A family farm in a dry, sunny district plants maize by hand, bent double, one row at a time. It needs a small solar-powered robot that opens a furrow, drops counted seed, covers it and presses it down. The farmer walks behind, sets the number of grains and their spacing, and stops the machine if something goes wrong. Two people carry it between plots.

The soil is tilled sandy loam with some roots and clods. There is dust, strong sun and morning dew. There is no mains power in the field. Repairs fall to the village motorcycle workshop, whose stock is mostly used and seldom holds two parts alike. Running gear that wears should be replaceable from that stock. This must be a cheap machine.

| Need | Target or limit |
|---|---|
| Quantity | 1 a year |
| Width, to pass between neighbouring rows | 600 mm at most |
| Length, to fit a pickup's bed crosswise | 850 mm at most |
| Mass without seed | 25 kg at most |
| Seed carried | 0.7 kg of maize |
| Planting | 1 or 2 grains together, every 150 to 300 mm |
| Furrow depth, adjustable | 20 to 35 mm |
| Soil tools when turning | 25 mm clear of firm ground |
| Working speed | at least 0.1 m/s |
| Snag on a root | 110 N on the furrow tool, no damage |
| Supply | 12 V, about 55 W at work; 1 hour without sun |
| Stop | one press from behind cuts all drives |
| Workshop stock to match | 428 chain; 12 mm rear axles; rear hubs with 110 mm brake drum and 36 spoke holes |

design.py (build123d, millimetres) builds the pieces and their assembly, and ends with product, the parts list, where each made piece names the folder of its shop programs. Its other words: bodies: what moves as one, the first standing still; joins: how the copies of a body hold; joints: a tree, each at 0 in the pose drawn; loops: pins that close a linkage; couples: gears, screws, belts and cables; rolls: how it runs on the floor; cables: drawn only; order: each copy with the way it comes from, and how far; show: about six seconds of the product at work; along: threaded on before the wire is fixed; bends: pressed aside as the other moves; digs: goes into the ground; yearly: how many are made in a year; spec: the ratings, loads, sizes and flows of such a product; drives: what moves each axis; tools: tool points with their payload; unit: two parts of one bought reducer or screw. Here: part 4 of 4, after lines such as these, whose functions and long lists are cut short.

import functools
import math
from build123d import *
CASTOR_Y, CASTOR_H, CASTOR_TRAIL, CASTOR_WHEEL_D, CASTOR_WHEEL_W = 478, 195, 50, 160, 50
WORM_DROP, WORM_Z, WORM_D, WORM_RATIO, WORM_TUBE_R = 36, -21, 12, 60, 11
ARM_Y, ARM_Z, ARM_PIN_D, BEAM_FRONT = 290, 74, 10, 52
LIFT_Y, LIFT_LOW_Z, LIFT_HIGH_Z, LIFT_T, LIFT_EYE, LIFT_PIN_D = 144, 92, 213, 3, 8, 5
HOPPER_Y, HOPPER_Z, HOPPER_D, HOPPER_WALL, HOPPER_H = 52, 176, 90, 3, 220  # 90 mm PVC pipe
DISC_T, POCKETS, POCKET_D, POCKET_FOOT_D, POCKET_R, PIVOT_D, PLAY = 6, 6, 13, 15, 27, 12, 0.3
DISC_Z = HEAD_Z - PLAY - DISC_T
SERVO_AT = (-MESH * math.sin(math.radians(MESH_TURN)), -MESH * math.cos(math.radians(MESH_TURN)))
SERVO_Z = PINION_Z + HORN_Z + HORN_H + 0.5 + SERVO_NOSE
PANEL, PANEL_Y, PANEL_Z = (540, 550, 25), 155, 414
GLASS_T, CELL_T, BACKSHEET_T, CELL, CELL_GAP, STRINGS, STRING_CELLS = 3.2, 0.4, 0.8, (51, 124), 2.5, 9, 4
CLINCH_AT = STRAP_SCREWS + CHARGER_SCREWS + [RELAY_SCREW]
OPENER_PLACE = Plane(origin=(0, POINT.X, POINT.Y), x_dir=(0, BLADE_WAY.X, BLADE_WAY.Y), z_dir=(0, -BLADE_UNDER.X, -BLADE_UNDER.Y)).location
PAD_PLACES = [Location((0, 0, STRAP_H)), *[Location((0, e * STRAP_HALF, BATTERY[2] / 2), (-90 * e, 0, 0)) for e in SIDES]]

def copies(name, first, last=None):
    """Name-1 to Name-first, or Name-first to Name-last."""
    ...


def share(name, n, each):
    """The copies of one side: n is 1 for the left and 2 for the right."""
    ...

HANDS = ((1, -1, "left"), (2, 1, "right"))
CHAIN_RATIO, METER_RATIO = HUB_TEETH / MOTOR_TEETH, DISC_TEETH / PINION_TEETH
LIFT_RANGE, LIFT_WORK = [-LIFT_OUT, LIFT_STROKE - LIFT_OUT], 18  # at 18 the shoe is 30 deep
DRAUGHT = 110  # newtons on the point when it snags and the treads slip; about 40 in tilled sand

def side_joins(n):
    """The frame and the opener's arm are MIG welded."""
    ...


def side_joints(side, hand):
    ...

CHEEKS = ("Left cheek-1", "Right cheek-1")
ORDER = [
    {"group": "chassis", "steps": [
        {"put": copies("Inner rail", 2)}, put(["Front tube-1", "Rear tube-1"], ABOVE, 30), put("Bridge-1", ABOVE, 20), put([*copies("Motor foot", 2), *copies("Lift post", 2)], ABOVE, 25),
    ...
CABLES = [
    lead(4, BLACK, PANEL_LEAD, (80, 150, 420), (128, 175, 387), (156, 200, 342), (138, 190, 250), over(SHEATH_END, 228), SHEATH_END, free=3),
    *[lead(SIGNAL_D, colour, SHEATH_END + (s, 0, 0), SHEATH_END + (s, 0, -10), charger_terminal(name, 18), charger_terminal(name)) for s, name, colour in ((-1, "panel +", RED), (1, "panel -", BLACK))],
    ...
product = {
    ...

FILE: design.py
    # The frame bolts, which pull on the plugs' welds, are tightened to 25 N m, and the shaft nuts, which press the collars on their shoulders, to 10 N m
    # The axle nuts and the screws in tapped metal are set with thread locker, and the panel screws have a nylon patch; no join is listed for these
    "joins": [
        *side_joins(1), *side_joins(2), ["Bridge-1", "Front tube-1", "weld"], ["Tail tube-1", "Rear tube-1", "weld"], ["Castor plate-1", "Tail tube-1", "weld"],
        *[[part, "Opener beam-1", "weld"] for part in ("Pivot boss-1", "Coverer-1", *CHEEKS)], *[[cheek, "Shin-1", "weld"] for cheek in CHEEKS],
        *[[part, "Deck-1", "press"] for part in copies("Clinch nut", len(CLINCH_AT)) + copies("Standoff", 4)],
        # the panel's own four holes are drilled out for these nuts, and each is drawn in with a screw
        *[[nut, "Panel frame-1", "press"] for nut in copies("Panel nut", 4)],
        *[[pad, f"Battery strap-{n}", "glue"] for n, _, _ in HANDS for pad in share("Strap pad", n, len(PAD_PLACES))],
        *[[magnet, "Seed disc-1", "glue"] for magnet in copies("Disc magnet", POCKETS)],
        *[[brush, "Meter head-1", "glue"] for brush in copies("Seed brush", 2)], ["Index switch-1", "Meter floor-1", "glue"],
        *[[insert, "Meter head-1", "press"] for insert in copies("Meter insert", 3)],
        *[[f"Knob-{n}", f"Potentiometer-{n}", "press"] for n, _, _ in HANDS], *[[boot, f"Battery-{n}", "press"] for n, _, _ in HANDS for boot in share("Terminal boot", n, 2)],
        # the panel comes laminated and sealed into its frame
        *[[string, layer, "glue"] for string in copies("Cell string", STRINGS) for layer in ("Panel glass-1", "Backsheet-1")],
        ["Panel glass-1", "Panel frame-1", "glue"], ["Junction box-1", "Backsheet-1", "glue"],
        *[[band, "Hopper-1", "tie"] for band in copies("Cable tie", 2)],
    ],
    "joints": [
        *side_joints(-1, "left"), *side_joints(1, "right"),
        {"name": "seed disc", "type": "hinge", "on": "frame", "moves": "seed disc", "at": [0, HOPPER_Y, DISC_Z + DISC_T / 2], "axis": [0, 0, 1]},
        {"name": "pinion", "type": "hinge", "on": "frame", "moves": "pinion", "at": [SERVO_AT[0], HOPPER_Y + SERVO_AT[1], SERVO_Z], "axis": [0, 0, 1]},
        {"name": "opener pivot", "type": "hinge", "on": "frame", "moves": "opener", "at": [0, ARM_Y, ARM_Z], "axis": [1, 0, 0]},
        {"name": "lift swing", "type": "hinge", "on": "frame", "moves": "lift case", "at": [0, LIFT_Y, LIFT_HIGH_Z], "axis": [1, 0, 0]},
        {"name": "opener depth", "type": "slide", "on": "lift case", "moves": "lift rod", "at": [0, LIFT_Y, LIFT_LOW_Z], "axis": [0, 0, -1], "range": LIFT_RANGE},
        {"name": "castor swivel", "type": "hinge", "on": "frame", "moves": "castor fork", "at": [0, CASTOR_Y, CASTOR_H - 11], "axis": [0, 0, 1]},
        {"name": "castor wheel", "type": "hinge", "on": "castor fork", "moves": "castor wheel", "at": [0, CASTOR_Y + CASTOR_TRAIL, CASTOR_WHEEL_D / 2], "axis": [1, 0, 0]},
    ],
    "couples": [
        *[{"follows": f"{hand} output", "drive": f"{hand} hub", "between": [f"Motor sprocket-{n}", f"Hub sprocket-{n}"], "belt": f"Chain-{n}"} for n, _, hand in HANDS],
        *[{"follows": f"{hand} armature", "drive": f"{hand} output", "ratio": WORM_RATIO, "between": [f"Armature-{n}", f"Output shaft-{n}"], "unit": True} for n, _, hand in HANDS],
        {"follows": "pinion", "drive": "seed disc", "ratio": -METER_RATIO, "between": ["Servo pinion-1", "Seed disc-1"]},
    ],
    "loops": [{"between": ["lift rod", "opener"], "at": [0, LIFT_Y, LIFT_LOW_Z], "axis": [1, 0, 0]}],
    "bends": [["Knocker-1", "Seed disc-1"]],
    "drives": [
        # 4 N m at 4 A and 9 N m at the 9 A current limit, through the chain at 95 %
        *[{"joint": f"{hand} hub", "by": [f"Motor can-{n}", f"Armature-{n}"], "rated": round(4 * CHAIN_RATIO * 0.95), "peak": round(9 * CHAIN_RATIO * 0.95), "speed": round(40 * 6 / CHAIN_RATIO)} for n, _, hand in HANDS],
        {"joint": "seed disc", "by": ["Servo-1", "Servo output-1"], "rated": round(0.4 * METER_RATIO, 1), "peak": round(0.8 * METER_RATIO, 1), "speed": round(50 * 6 / METER_RATIO)},
        {"joint": "opener depth", "by": ["Lift case-1", "Lift rod-1"], "rated": 200, "peak": 300, "speed": 5},
    ],
    "tools": [{"on": "Hopper-1", "at": [0, HOPPER_Y, HOPPER_Z + HOPPER_H / 2], "payload_kg": 0.7}],  # 0.97 litre of seed
    "rolls": {"along": [0, -1, 0], "wheels": [["left hub", "Hub sprocket-1"], ["right hub", "Hub sprocket-2"], ["castor wheel", "Castor wheel-1"]]},
    "digs": ["Opener-1", "Blade screw-1", "Shin-1", *CHEEKS, "Coverer-1"],
    "cables": CABLES,
    "order": ORDER,
    "show": [{"move": {"opener depth": LIFT_WORK}, "seconds": 1},
             *[{"move": {"roll": 200 * k, "seed disc": 120 * k}, "seconds": 1.6, "steady": True} for k in (1, 2)],
             {"move": {"opener depth": LIFT_RANGE[0]}, "seconds": 1.2}, {"move": {"roll": 520}, "seconds": 1}],
    "spec": {"grams": 20000, "size": [PANEL[0], CASTOR_Y + CASTOR_TRAIL + CASTOR_WHEEL_D / 2 - PANEL_Y + PANEL[1] / 2, None], "volts": 12, "watts": 55, "run_hours": 1,
             "loads": [{"on": "Opener-1", "newtons": DRAUGHT, "way": [0, 1, 0], "at": list(OPENER_PLACE.position)}]},
}
